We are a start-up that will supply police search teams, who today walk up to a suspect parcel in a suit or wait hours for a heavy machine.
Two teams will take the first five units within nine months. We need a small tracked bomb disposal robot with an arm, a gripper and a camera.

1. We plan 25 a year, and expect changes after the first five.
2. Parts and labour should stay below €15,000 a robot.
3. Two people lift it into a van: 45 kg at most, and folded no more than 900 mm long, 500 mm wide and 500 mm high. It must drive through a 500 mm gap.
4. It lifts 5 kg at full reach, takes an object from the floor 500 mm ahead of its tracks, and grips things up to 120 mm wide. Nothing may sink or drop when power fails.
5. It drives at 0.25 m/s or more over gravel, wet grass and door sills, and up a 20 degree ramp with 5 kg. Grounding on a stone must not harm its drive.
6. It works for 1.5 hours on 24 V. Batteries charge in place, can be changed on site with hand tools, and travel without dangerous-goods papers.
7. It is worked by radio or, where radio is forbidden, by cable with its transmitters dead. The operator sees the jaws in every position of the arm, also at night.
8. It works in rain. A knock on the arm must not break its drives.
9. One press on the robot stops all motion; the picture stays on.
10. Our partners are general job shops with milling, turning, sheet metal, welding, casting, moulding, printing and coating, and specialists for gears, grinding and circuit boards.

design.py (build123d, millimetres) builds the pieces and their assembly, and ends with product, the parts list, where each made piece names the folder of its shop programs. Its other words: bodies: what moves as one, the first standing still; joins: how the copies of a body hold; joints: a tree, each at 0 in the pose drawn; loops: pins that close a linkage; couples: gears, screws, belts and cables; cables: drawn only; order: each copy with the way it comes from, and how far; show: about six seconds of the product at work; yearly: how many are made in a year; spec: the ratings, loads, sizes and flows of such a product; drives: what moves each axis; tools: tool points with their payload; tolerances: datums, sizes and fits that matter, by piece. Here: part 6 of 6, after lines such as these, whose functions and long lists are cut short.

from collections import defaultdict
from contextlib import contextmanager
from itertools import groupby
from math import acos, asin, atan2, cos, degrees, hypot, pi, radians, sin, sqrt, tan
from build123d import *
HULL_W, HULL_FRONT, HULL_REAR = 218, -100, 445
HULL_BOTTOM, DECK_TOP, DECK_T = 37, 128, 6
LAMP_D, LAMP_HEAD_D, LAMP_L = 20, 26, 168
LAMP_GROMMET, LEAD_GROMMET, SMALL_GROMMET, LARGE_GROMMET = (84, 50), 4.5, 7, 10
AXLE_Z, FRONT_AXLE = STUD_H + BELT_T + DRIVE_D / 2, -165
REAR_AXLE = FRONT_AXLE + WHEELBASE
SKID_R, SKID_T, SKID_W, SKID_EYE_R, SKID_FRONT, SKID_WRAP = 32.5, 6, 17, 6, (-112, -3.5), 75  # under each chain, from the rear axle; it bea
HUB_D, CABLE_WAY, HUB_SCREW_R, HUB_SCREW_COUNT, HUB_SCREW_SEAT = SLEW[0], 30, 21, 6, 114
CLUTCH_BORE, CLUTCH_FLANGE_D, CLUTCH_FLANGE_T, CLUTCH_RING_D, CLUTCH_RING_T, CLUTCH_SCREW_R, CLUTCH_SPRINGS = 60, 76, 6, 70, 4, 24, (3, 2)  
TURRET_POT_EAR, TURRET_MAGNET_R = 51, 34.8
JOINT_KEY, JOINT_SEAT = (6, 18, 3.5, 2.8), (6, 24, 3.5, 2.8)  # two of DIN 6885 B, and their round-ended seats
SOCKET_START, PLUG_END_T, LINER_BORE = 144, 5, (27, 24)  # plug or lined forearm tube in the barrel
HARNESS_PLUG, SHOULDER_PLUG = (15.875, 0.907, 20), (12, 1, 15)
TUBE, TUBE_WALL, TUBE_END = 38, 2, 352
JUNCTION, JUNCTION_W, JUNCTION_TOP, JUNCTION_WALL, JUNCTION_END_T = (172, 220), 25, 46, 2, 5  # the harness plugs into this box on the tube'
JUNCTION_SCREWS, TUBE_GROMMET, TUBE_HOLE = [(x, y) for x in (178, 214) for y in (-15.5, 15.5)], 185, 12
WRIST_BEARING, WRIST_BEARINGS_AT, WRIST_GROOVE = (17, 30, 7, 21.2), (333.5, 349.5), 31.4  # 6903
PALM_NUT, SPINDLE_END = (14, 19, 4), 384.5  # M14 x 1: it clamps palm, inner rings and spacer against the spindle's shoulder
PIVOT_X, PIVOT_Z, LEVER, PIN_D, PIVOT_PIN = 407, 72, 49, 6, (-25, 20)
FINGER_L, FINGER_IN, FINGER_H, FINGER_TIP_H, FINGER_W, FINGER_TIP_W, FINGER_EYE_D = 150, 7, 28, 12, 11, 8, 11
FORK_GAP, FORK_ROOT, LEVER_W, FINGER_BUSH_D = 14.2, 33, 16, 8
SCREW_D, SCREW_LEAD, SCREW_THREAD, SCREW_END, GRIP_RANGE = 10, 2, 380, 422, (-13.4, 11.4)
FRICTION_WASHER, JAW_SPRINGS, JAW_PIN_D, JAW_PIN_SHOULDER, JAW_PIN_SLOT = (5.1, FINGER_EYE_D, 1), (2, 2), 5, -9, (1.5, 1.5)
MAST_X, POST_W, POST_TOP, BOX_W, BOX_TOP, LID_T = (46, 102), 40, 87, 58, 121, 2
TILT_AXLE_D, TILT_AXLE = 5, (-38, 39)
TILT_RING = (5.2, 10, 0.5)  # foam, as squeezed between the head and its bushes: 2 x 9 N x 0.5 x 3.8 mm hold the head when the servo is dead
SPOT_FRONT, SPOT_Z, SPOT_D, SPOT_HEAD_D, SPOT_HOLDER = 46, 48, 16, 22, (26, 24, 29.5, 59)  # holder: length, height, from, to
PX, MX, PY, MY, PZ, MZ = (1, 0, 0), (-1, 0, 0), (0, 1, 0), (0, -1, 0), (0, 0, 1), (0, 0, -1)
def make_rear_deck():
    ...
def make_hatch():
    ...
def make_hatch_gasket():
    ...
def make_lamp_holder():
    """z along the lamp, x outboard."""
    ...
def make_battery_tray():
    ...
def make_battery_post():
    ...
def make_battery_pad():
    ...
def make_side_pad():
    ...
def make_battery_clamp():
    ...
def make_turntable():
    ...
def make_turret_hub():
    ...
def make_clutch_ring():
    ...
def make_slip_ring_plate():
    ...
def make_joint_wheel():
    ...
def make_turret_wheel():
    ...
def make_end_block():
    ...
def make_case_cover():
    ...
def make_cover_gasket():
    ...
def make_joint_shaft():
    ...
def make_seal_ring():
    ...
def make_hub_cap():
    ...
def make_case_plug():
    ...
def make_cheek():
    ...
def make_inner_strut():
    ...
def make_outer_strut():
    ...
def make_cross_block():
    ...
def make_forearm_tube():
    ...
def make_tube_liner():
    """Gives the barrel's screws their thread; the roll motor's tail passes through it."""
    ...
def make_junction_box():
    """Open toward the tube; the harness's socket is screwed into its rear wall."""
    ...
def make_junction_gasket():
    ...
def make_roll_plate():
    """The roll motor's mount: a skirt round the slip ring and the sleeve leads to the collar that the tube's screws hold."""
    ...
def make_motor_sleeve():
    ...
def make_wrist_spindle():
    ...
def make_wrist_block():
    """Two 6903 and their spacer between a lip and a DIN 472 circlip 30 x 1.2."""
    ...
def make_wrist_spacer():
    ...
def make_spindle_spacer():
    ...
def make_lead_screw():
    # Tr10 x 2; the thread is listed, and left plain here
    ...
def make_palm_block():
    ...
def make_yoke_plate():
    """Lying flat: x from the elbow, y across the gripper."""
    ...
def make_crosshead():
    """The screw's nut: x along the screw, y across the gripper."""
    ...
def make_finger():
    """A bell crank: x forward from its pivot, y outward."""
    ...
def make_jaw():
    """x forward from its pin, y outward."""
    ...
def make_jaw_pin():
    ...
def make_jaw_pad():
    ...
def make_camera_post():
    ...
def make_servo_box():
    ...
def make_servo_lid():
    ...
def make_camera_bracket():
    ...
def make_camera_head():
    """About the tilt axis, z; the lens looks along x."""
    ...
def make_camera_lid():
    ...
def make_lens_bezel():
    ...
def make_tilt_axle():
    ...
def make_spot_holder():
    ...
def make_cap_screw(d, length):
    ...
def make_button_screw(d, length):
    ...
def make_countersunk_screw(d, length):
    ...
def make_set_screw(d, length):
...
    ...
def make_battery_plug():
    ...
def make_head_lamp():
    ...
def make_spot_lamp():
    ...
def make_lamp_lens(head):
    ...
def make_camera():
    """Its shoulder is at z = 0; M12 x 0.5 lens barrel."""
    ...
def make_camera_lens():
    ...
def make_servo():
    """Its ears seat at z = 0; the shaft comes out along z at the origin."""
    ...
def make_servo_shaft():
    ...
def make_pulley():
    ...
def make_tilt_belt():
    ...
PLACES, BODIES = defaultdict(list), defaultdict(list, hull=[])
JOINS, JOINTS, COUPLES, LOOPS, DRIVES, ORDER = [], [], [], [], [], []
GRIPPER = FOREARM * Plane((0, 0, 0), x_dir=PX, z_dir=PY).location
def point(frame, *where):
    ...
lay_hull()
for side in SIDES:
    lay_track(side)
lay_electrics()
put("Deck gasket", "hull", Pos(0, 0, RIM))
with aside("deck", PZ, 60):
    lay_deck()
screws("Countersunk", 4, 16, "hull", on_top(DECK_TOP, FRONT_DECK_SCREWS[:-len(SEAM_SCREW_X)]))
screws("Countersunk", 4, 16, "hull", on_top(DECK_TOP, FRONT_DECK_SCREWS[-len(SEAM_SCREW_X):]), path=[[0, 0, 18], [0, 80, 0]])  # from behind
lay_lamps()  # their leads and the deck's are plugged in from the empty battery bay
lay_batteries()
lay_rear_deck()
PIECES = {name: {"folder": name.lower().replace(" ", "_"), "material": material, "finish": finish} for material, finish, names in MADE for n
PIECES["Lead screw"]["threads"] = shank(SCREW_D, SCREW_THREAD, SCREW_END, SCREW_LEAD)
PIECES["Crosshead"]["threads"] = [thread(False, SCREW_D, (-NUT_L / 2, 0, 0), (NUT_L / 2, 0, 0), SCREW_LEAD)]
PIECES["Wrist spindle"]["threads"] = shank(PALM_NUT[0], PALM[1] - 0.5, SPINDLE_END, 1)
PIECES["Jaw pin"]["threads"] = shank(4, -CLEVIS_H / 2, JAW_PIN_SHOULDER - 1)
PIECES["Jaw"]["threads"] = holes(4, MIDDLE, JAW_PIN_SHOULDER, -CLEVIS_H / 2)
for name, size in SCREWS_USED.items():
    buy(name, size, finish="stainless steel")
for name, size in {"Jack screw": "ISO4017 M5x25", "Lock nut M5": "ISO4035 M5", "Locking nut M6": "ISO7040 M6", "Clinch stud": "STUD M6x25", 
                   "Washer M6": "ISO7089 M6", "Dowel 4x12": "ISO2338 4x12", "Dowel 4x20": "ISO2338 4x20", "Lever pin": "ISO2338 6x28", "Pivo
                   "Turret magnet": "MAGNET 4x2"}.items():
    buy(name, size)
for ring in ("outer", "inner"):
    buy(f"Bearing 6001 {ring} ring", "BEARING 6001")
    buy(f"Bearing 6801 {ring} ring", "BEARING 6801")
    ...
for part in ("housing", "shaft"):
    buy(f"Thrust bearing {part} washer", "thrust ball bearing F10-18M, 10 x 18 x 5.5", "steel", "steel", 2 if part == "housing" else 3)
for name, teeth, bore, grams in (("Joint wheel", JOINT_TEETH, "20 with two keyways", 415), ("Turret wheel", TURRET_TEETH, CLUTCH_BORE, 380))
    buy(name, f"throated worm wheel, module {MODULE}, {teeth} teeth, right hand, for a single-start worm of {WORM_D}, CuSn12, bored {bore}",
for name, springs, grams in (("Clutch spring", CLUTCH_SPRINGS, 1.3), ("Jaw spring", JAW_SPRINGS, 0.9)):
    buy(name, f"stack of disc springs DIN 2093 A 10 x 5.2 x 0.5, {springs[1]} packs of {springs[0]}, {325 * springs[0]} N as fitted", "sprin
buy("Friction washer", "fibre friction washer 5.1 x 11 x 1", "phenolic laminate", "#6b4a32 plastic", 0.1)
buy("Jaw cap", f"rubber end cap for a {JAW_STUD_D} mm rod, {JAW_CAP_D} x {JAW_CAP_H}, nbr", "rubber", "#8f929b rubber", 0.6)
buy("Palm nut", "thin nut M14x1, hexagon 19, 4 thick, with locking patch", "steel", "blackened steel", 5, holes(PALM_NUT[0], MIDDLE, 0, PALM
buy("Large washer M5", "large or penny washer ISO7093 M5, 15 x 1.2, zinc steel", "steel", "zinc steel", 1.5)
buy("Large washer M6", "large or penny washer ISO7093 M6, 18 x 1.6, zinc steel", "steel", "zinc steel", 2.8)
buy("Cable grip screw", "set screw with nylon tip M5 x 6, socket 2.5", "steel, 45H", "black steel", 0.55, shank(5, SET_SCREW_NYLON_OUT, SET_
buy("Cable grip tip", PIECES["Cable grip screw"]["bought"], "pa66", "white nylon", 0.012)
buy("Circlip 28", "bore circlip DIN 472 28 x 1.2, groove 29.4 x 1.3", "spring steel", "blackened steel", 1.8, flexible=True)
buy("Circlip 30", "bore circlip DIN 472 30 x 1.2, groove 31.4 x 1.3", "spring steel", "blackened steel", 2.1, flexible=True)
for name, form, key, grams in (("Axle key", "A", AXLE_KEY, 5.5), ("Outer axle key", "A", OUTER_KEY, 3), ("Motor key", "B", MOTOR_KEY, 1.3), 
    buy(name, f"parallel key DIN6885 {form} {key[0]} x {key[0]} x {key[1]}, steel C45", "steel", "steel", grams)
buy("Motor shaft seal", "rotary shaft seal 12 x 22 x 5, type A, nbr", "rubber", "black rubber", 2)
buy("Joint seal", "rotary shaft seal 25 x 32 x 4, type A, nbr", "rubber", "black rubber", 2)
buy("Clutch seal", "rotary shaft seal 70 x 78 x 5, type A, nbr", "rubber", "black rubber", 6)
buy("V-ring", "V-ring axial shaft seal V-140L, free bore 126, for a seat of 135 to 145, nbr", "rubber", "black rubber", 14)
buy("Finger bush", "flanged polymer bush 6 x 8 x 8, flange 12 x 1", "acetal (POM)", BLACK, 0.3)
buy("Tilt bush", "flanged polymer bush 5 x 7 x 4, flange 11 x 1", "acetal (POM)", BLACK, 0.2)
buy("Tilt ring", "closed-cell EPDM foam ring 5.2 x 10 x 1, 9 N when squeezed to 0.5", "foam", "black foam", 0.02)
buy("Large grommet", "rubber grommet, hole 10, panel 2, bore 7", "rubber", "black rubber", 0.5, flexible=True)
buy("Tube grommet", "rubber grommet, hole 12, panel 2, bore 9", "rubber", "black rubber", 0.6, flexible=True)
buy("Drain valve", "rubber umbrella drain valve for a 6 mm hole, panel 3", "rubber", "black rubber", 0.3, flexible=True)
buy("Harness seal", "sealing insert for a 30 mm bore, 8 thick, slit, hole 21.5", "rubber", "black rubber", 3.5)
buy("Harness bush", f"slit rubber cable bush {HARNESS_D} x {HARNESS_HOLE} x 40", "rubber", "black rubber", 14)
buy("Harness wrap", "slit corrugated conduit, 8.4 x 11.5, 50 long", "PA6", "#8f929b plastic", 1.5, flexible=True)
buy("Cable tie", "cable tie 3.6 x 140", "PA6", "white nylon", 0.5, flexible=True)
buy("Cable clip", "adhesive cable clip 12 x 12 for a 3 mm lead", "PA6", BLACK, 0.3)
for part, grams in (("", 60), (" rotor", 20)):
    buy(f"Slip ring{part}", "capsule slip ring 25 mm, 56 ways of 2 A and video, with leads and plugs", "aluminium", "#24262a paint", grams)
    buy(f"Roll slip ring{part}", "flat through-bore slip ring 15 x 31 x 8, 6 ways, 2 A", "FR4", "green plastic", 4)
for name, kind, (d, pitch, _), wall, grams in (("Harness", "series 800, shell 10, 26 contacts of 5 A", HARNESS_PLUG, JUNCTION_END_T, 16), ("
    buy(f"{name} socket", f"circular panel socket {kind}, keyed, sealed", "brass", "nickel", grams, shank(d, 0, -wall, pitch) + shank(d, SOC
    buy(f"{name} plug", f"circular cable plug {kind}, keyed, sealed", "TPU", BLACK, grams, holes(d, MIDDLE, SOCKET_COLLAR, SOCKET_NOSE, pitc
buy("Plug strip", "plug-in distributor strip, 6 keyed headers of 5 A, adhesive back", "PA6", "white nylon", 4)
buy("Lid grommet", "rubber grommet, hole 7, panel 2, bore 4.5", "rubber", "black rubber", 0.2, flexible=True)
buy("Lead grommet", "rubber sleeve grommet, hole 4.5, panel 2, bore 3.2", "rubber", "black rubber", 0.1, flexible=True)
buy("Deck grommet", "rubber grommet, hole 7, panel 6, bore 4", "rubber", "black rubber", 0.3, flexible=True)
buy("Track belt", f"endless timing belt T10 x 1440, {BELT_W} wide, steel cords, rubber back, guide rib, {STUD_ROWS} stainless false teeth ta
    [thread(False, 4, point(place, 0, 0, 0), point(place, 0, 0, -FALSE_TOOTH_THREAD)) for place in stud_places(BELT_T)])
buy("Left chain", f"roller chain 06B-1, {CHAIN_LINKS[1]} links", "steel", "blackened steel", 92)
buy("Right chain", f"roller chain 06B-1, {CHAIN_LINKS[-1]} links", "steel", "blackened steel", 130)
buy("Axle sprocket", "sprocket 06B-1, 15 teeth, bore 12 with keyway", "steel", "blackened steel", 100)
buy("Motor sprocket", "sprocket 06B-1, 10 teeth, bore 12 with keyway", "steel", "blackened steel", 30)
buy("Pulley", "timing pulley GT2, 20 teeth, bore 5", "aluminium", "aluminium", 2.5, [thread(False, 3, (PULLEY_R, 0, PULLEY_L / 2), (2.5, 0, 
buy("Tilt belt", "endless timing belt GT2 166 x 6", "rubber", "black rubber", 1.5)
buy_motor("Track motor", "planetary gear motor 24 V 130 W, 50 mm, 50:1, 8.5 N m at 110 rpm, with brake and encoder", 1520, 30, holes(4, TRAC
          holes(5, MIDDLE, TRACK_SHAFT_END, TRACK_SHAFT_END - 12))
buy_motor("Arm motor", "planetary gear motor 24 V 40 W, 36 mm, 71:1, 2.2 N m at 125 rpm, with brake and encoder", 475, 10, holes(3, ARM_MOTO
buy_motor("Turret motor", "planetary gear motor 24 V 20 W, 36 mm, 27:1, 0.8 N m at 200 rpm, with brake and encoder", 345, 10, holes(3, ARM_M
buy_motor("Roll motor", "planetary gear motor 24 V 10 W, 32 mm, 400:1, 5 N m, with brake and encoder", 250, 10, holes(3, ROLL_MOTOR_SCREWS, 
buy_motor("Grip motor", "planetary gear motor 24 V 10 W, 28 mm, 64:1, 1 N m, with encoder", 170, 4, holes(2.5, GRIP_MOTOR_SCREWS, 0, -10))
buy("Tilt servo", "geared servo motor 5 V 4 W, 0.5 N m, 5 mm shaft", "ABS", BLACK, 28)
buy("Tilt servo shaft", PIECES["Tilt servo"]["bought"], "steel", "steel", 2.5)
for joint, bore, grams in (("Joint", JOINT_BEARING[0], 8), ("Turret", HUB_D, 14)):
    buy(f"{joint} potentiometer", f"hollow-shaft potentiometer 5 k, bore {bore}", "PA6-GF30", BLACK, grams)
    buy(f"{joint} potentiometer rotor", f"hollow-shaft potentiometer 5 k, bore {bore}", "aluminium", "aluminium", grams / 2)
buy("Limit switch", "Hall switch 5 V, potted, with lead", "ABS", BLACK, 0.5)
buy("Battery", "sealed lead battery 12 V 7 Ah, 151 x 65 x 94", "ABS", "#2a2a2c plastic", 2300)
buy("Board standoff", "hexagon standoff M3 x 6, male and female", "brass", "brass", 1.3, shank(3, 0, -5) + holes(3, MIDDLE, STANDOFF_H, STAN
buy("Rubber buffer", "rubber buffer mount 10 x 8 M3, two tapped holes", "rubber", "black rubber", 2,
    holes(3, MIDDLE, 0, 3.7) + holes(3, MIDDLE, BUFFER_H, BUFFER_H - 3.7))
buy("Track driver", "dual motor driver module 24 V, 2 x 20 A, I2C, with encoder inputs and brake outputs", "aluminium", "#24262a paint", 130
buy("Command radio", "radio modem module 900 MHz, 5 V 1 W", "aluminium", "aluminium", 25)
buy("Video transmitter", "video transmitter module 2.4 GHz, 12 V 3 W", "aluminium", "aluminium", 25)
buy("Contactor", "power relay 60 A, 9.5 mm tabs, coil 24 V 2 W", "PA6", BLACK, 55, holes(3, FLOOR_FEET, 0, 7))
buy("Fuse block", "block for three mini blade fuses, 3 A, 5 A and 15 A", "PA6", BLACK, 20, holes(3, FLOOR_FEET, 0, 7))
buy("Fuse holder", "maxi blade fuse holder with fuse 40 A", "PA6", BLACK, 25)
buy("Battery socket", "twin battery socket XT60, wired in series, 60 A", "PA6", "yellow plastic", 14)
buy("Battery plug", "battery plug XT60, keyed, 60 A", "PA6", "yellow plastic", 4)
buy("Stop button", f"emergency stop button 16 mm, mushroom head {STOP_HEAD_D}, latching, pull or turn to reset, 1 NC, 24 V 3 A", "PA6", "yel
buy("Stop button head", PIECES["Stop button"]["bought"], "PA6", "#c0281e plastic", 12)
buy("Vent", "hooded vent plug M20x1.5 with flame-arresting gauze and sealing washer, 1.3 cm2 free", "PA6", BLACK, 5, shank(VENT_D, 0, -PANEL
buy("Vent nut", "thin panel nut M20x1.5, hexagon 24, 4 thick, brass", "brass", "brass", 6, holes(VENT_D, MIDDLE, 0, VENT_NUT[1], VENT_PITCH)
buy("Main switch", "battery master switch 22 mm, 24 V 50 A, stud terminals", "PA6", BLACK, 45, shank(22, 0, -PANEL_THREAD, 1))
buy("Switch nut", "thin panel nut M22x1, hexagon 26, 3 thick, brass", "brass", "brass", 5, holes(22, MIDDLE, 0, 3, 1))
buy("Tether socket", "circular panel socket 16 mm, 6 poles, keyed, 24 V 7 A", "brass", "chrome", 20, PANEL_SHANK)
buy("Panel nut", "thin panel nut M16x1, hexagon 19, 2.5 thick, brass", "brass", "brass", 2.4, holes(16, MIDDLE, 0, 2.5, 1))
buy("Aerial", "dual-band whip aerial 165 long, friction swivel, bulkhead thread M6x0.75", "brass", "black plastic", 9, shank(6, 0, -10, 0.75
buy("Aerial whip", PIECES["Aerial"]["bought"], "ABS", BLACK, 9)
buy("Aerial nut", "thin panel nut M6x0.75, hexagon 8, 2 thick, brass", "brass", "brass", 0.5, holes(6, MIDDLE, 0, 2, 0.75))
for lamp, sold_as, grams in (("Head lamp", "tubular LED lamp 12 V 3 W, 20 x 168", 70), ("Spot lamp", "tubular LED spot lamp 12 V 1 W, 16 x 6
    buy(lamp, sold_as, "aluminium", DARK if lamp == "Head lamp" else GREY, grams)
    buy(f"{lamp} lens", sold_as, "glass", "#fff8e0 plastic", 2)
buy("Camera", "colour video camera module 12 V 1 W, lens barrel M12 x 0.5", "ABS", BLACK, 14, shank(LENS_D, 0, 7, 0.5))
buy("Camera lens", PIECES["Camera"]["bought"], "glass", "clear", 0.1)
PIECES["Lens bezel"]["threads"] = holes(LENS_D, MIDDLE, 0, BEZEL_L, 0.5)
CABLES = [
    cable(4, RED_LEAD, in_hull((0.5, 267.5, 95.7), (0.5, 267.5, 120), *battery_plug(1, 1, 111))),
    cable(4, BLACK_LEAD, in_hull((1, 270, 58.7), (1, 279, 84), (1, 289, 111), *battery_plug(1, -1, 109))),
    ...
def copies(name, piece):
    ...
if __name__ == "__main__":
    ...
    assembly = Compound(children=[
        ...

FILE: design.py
        *copies("Dowel 4x12", make_pin(4, 12)),  # Dowel 4x12
        *copies("Arm motor", make_arm_motor()),  # Arm motor
        *copies("Arm motor shaft", make_arm_motor_shaft()),  # Arm motor shaft
        *copies("End block", make_end_block()),  # End block
        *copies("Joint shaft", make_joint_shaft()),  # Joint shaft
        *copies("Joint key", make_square_key(JOINT_KEY)),  # Joint key
        *copies("Joint wheel", make_joint_wheel()),  # Joint wheel
        *copies("Joint magnet", make_magnet()),  # Joint magnet
        *copies("Cover gasket", make_cover_gasket()),  # Cover gasket
        *copies("Case cover", make_case_cover()),  # Case cover
        *copies("Seal ring", make_seal_ring()),  # Seal ring
        *copies("Case plug", make_case_plug()),  # Case plug
        *copies("Shoulder socket", make_round_socket(SHOULDER_PLUG, PLUG_END_T)),  # Shoulder socket
        *copies("Cheek", make_cheek()),  # Cheek
        *copies("Inner strut", make_inner_strut()),  # Inner strut
        *copies("Hub cap", make_hub_cap()),  # Hub cap
        *copies("Outer strut", make_outer_strut()),  # Outer strut
        *copies("Forearm tube", make_forearm_tube()),  # Forearm tube
        *copies("Tube liner", make_tube_liner()),  # Tube liner
        *copies("Wrist spindle", make_wrist_spindle()),  # Wrist spindle
        *copies("Thrust bearing housing washer", make_thrust_race("housing")),  # Thrust bearing housing washer
        *copies("Thrust bearing shaft washer", make_thrust_race("shaft")),  # Thrust bearing shaft washer
        *copies("Lead screw", make_lead_screw()),  # Lead screw
        *copies("Grip motor", make_grip_motor()),  # Grip motor
        *copies("Grip motor shaft", make_grip_motor_shaft()),  # Grip motor shaft
        *copies("Motor sleeve", make_motor_sleeve()),  # Motor sleeve
        *copies("Wrist block", make_wrist_block()),  # Wrist block
        *copies("Bearing 6903 outer ring", make_outer_ring(WRIST_BEARING)),  # Bearing 6903 outer ring
        *copies("Bearing 6903 inner ring", make_inner_ring(WRIST_BEARING)),  # Bearing 6903 inner ring
        *copies("Wrist spacer", make_wrist_spacer()),  # Wrist spacer
        *copies("Spindle spacer", make_spindle_spacer()),  # Spindle spacer
        *copies("Circlip 30", make_circlip(WRIST_GROOVE)),  # Circlip 30
        *copies("Palm block", make_palm_block()),  # Palm block
        *copies("Palm nut", make_nut(*PALM_NUT)),  # Palm nut
        *copies("Roll slip ring", make_roll_ring()),  # Roll slip ring
        *copies("Roll slip ring rotor", make_roll_ring_rotor()),  # Roll slip ring rotor
        *copies("Roll motor", make_roll_motor()),  # Roll motor
        *copies("Roll motor shaft", make_roll_motor_shaft()),  # Roll motor shaft
        *copies("Roll plate", make_roll_plate()),  # Roll plate
        *copies("Tube grommet", make_grommet(TUBE_HOLE, TUBE_HOLE - 3, TUBE_WALL)),  # Tube grommet
        *copies("Junction gasket", make_junction_gasket()),  # Junction gasket
        *copies("Junction box", make_junction_box()),  # Junction box
        *copies("Plug strip", make_plug_strip()),  # Plug strip
        *copies("Harness socket", make_round_socket(HARNESS_PLUG, JUNCTION_END_T)),  # Harness socket
        *copies("Large grommet", make_grommet(LARGE_GROMMET, LARGE_GROMMET - 3, JUNCTION_WALL)),  # Large grommet
        *copies("Lid grommet", make_grommet(SMALL_GROMMET, 4.5, LID_T)),  # Lid grommet
        *copies("Crosshead", make_crosshead()),  # Crosshead
        *copies("Yoke plate", make_yoke_plate()),  # Yoke plate
        *copies("Finger", make_finger()),  # Finger
        *copies("Finger bush", make_flanged_bush(PIN_D, FINGER_BUSH_D, 8, 12)),  # Finger bush
        *copies("Jaw", make_jaw()),  # Jaw
        *copies("Friction washer", make_washer(*FRICTION_WASHER)),  # Friction washer
        *copies("Jaw spring", make_disc_springs(JAW_SPRINGS)),  # Jaw spring
        *copies("Jaw pin", make_jaw_pin()),  # Jaw pin
        *copies("Jaw cap", make_jaw_cap()),  # Jaw cap
        *copies("Jaw pad", make_jaw_pad()),  # Jaw pad
        *copies("Pivot pin", make_pin(PIN_D, PIVOT_PIN[1] - PIVOT_PIN[0])),  # Pivot pin
        *copies("Lever pin", make_pin(PIN_D, FINGER_H)),  # Lever pin
        *copies("Camera post", make_camera_post()),  # Camera post
        *copies("Cable clip", make_cable_clip()),  # Cable clip
        *copies("Servo box", make_servo_box()),  # Servo box
        *copies("Tilt servo", make_servo()),  # Tilt servo
        *copies("Tilt servo shaft", make_servo_shaft()),  # Tilt servo shaft
        *copies("Servo lid", make_servo_lid()),  # Servo lid
        *copies("Lead grommet", make_lead_grommet()),  # Lead grommet
        *copies("Camera bracket", make_camera_bracket()),  # Camera bracket
        *copies("Tilt bush", make_flanged_bush(TILT_AXLE_D, 7, 4, 11)),  # Tilt bush
        *copies("Tilt ring", make_washer(*TILT_RING)),  # Tilt ring
        *copies("Camera head", make_camera_head()),  # Camera head
        *copies("Camera", make_camera()),  # Camera
        *copies("Camera lens", make_camera_lens()),  # Camera lens
        *copies("Lens bezel", make_lens_bezel()),  # Lens bezel
        *copies("Tilt axle", make_tilt_axle()),  # Tilt axle
        *copies("Camera lid", make_camera_lid()),  # Camera lid
        *copies("Spot holder", make_spot_holder()),  # Spot holder
        *copies("Spot lamp", make_spot_lamp()),  # Spot lamp
        *copies("Spot lamp lens", make_lamp_lens(SPOT_HEAD_D)),  # Spot lamp lens
        *copies("Pulley", make_pulley()),  # Pulley
        *copies("Tilt belt", make_tilt_belt()),  # Tilt belt
        *copies("Cross block", make_cross_block()),  # Cross block
        *copies("Cable grip screw", make_set_screw_nylon_screw()),  # Cable grip screw
        *copies("Cable grip tip", make_set_screw_nylon_tip()),  # Cable grip tip
        *copies("Turntable", make_turntable()),  # Turntable
        *copies("Harness seal", make_harness_seal()),  # Harness seal
        *copies("Turret hub", make_turret_hub()),  # Turret hub
        *copies("Turret potentiometer", make_pot_case(HUB_D, TURRET_POT_EAR)),  # Turret potentiometer
        *copies("Turret potentiometer rotor", make_turret_pot_rotor()),  # Turret potentiometer rotor
        *copies("Turret wheel", make_turret_wheel()),  # Turret wheel
        *copies("Turret magnet", make_magnet()),  # Turret magnet
        *copies("Clutch ring", make_clutch_ring()),  # Clutch ring
        *copies("Clutch spring", make_disc_springs(CLUTCH_SPRINGS)),  # Clutch spring
        *copies("Slip ring", make_slip_ring()),  # Slip ring
        *copies("Slip ring rotor", make_slip_ring_rotor()),  # Slip ring rotor
        *copies("Slip ring plate", make_slip_ring_plate()),  # Slip ring plate
        *copies("Shoulder plug", make_shoulder_plug()),  # Shoulder plug
        *copies("Harness plug", make_harness_plug()),  # Harness plug
        *copies("Harness bush", make_harness_bush()),  # Harness bush
        *copies("Harness wrap", make_harness_wrap()),  # Harness wrap
        *copies("Cable tie", make_cable_tie()),  # Cable tie
        *copies("Battery tray", make_battery_tray()),  # Battery tray
        *copies("Battery pad", make_battery_pad()),  # Battery pad
        *copies("Side pad", make_side_pad()),  # Side pad
        *copies("Battery", make_battery()),  # Battery
        *copies("Battery post", make_battery_post()),  # Battery post
        *copies("Battery clamp", make_battery_clamp()),  # Battery clamp
        *copies("Battery plug", make_battery_plug()),  # Battery plug
        *copies("Rear deck", make_rear_deck()),  # Rear deck
        *copies("Hatch gasket", make_hatch_gasket()),  # Hatch gasket
        *copies("Hatch", make_hatch()),  # Hatch
        *copies("Lamp holder", make_lamp_holder()),  # Lamp holder
        *copies("Head lamp", make_head_lamp()),  # Head lamp
        *copies("Head lamp lens", make_lamp_lens(LAMP_HEAD_D)),  # Head lamp lens
        *copies("Deck grommet", make_grommet(SMALL_GROMMET, 4, DECK_T)),  # Deck grommet
        *copies("Button screw M3x10", make_button_screw(3, 10)),  # Button screw M3x10
        *copies("Button screw M3x12", make_button_screw(3, 12)),  # Button screw M3x12
        *copies("Button screw M3x16", make_button_screw(3, 16)),  # Button screw M3x16
        *copies("Button screw M3x5", make_button_screw(3, 5)),  # Button screw M3x5
        *copies("Button screw M3x6", make_button_screw(3, 6)),  # Button screw M3x6
        *copies("Button screw M3x8", make_button_screw(3, 8)),  # Button screw M3x8
        *copies("Button screw M4x10", make_button_screw(4, 10)),  # Button screw M4x10
        *copies("Button screw M4x8", make_button_screw(4, 8)),  # Button screw M4x8
        *copies("Button screw M5x10", make_button_screw(5, 10)),  # Button screw M5x10
        *copies("Button screw M5x20", make_button_screw(5, 20)),  # Button screw M5x20
        *copies("Button screw M5x25", make_button_screw(5, 25)),  # Button screw M5x25
        *copies("Button screw M6x12", make_button_screw(6, 12)),  # Button screw M6x12
        *copies("Cap screw M2.5x25", make_cap_screw(2.5, 25)),  # Cap screw M2.5x25
        *copies("Cap screw M2.5x6", make_cap_screw(2.5, 6)),  # Cap screw M2.5x6
        *copies("Cap screw M2x6", make_cap_screw(2, 6)),  # Cap screw M2x6
        *copies("Cap screw M3x10", make_cap_screw(3, 10)),  # Cap screw M3x10
        *copies("Cap screw M3x25", make_cap_screw(3, 25)),  # Cap screw M3x25
        *copies("Cap screw M3x45", make_cap_screw(3, 45)),  # Cap screw M3x45
        *copies("Cap screw M4x10", make_cap_screw(4, 10)),  # Cap screw M4x10
        *copies("Cap screw M4x12", make_cap_screw(4, 12)),  # Cap screw M4x12
        *copies("Cap screw M4x16", make_cap_screw(4, 16)),  # Cap screw M4x16
        *copies("Cap screw M4x25", make_cap_screw(4, 25)),  # Cap screw M4x25
        *copies("Cap screw M4x40", make_cap_screw(4, 40)),  # Cap screw M4x40
        *copies("Cap screw M5x12", make_cap_screw(5, 12)),  # Cap screw M5x12
        *copies("Cap screw M5x16", make_cap_screw(5, 16)),  # Cap screw M5x16
        *copies("Cap screw M5x20", make_cap_screw(5, 20)),  # Cap screw M5x20
        *copies("Cap screw M5x40", make_cap_screw(5, 40)),  # Cap screw M5x40
        *copies("Cap screw M6x16", make_cap_screw(6, 16)),  # Cap screw M6x16
        *copies("Cap screw M6x20", make_cap_screw(6, 20)),  # Cap screw M6x20
        *copies("Cap screw M8x90", make_cap_screw(8, 90)),  # Cap screw M8x90
        *copies("Countersunk screw M3x10", make_countersunk_screw(3, 10)),  # Countersunk screw M3x10
        *copies("Countersunk screw M3x12", make_countersunk_screw(3, 12)),  # Countersunk screw M3x12
        *copies("Countersunk screw M3x14", make_countersunk_screw(3, 14)),  # Countersunk screw M3x14
        *copies("Countersunk screw M3x6", make_countersunk_screw(3, 6)),  # Countersunk screw M3x6
        *copies("Countersunk screw M3x8", make_countersunk_screw(3, 8)),  # Countersunk screw M3x8
        *copies("Countersunk screw M4x10", make_countersunk_screw(4, 10)),  # Countersunk screw M4x10
        *copies("Countersunk screw M4x16", make_countersunk_screw(4, 16)),  # Countersunk screw M4x16
        *copies("Countersunk screw M5x16", make_countersunk_screw(5, 16)),  # Countersunk screw M5x16
        *copies("Set screw M3x3", make_set_screw(3, 3)),  # Set screw M3x3
        *copies("Set screw M3x4", make_set_screw(3, 4)),  # Set screw M3x4
        *copies("Set screw M3x8", make_set_screw(3, 8)),  # Set screw M3x8
        *copies("Set screw M5x10", make_set_screw(5, 10)),  # Set screw M5x10
    ])

product = {
    "name": "Tracked bomb disposal robot",
    "yearly": 25,
    "pieces": PIECES,
    "bodies": dict(BODIES),
    "joins": JOINS,
    "joints": JOINTS,
    "loops": LOOPS,
    "couples": COUPLES,
    "drives": DRIVES,
    # 5 kg at full reach ahead tips it at 28 degrees of slope; without a load it stands to 40 in any pose.
    # To the side the controller keeps the jaws within 750 of the centre line, less as its tilt sensor shows a slope: there it tips at 8.7 kg, or with 5 kg at 13 degrees.
    "tools": [{"on": "Palm block-1", "at": point(GRIPPER, PIVOT_X + FINGER_L, 0, 0), "payload_kg": 5}],
    "cables": CABLES,
    "order": ORDER,
    # Before painting, each empty gear case is screwed up with its cover and its plug, or its tube and liner.
    # The barrel's two dowel holes are drilled and reamed through all of them in one pass, in line with the cover's holes, and the pieces are marked as a set.
    "tolerances": {"together": [["Gear case", "Case plug"], ["Gear case", "Forearm tube"], ["Gear case", "Tube liner"], ["Forearm tube", "Tube liner"]]},
    "show": [
        {"move": {"left track": 360, "right track": 360, "tilt": -15}, "seconds": 1.2},
        {"move": {"turret": 35, "grip": GRIP_RANGE[1], "shoulder": 38, "elbow": 3}, "seconds": 1.5},
        {"light": True, "seconds": 0.3},
        {"move": {"grip": GRIP_RANGE[0] + 4}, "seconds": 0.7},
        {"move": {"shoulder": -50, "elbow": -35, "roll": 90, "tilt": 20}, "seconds": 1.5},
        {"move": {"turret": -70, "roll": 0}, "seconds": 1.2},
    ],
    # On a stone or a kerb, one chain skid bears the whole robot.
    "spec": {"grams": 35000, "volts": 24, "run_hours": 1.5,
             "loads": [{"on": "Chain skid-1", "newtons": 370, "way": list(PZ), "at": [(HULL_W + SKID_W) / 2, REAR_AXLE, AXLE_Z - SKID_R - SKID_T / 2]}]},
}
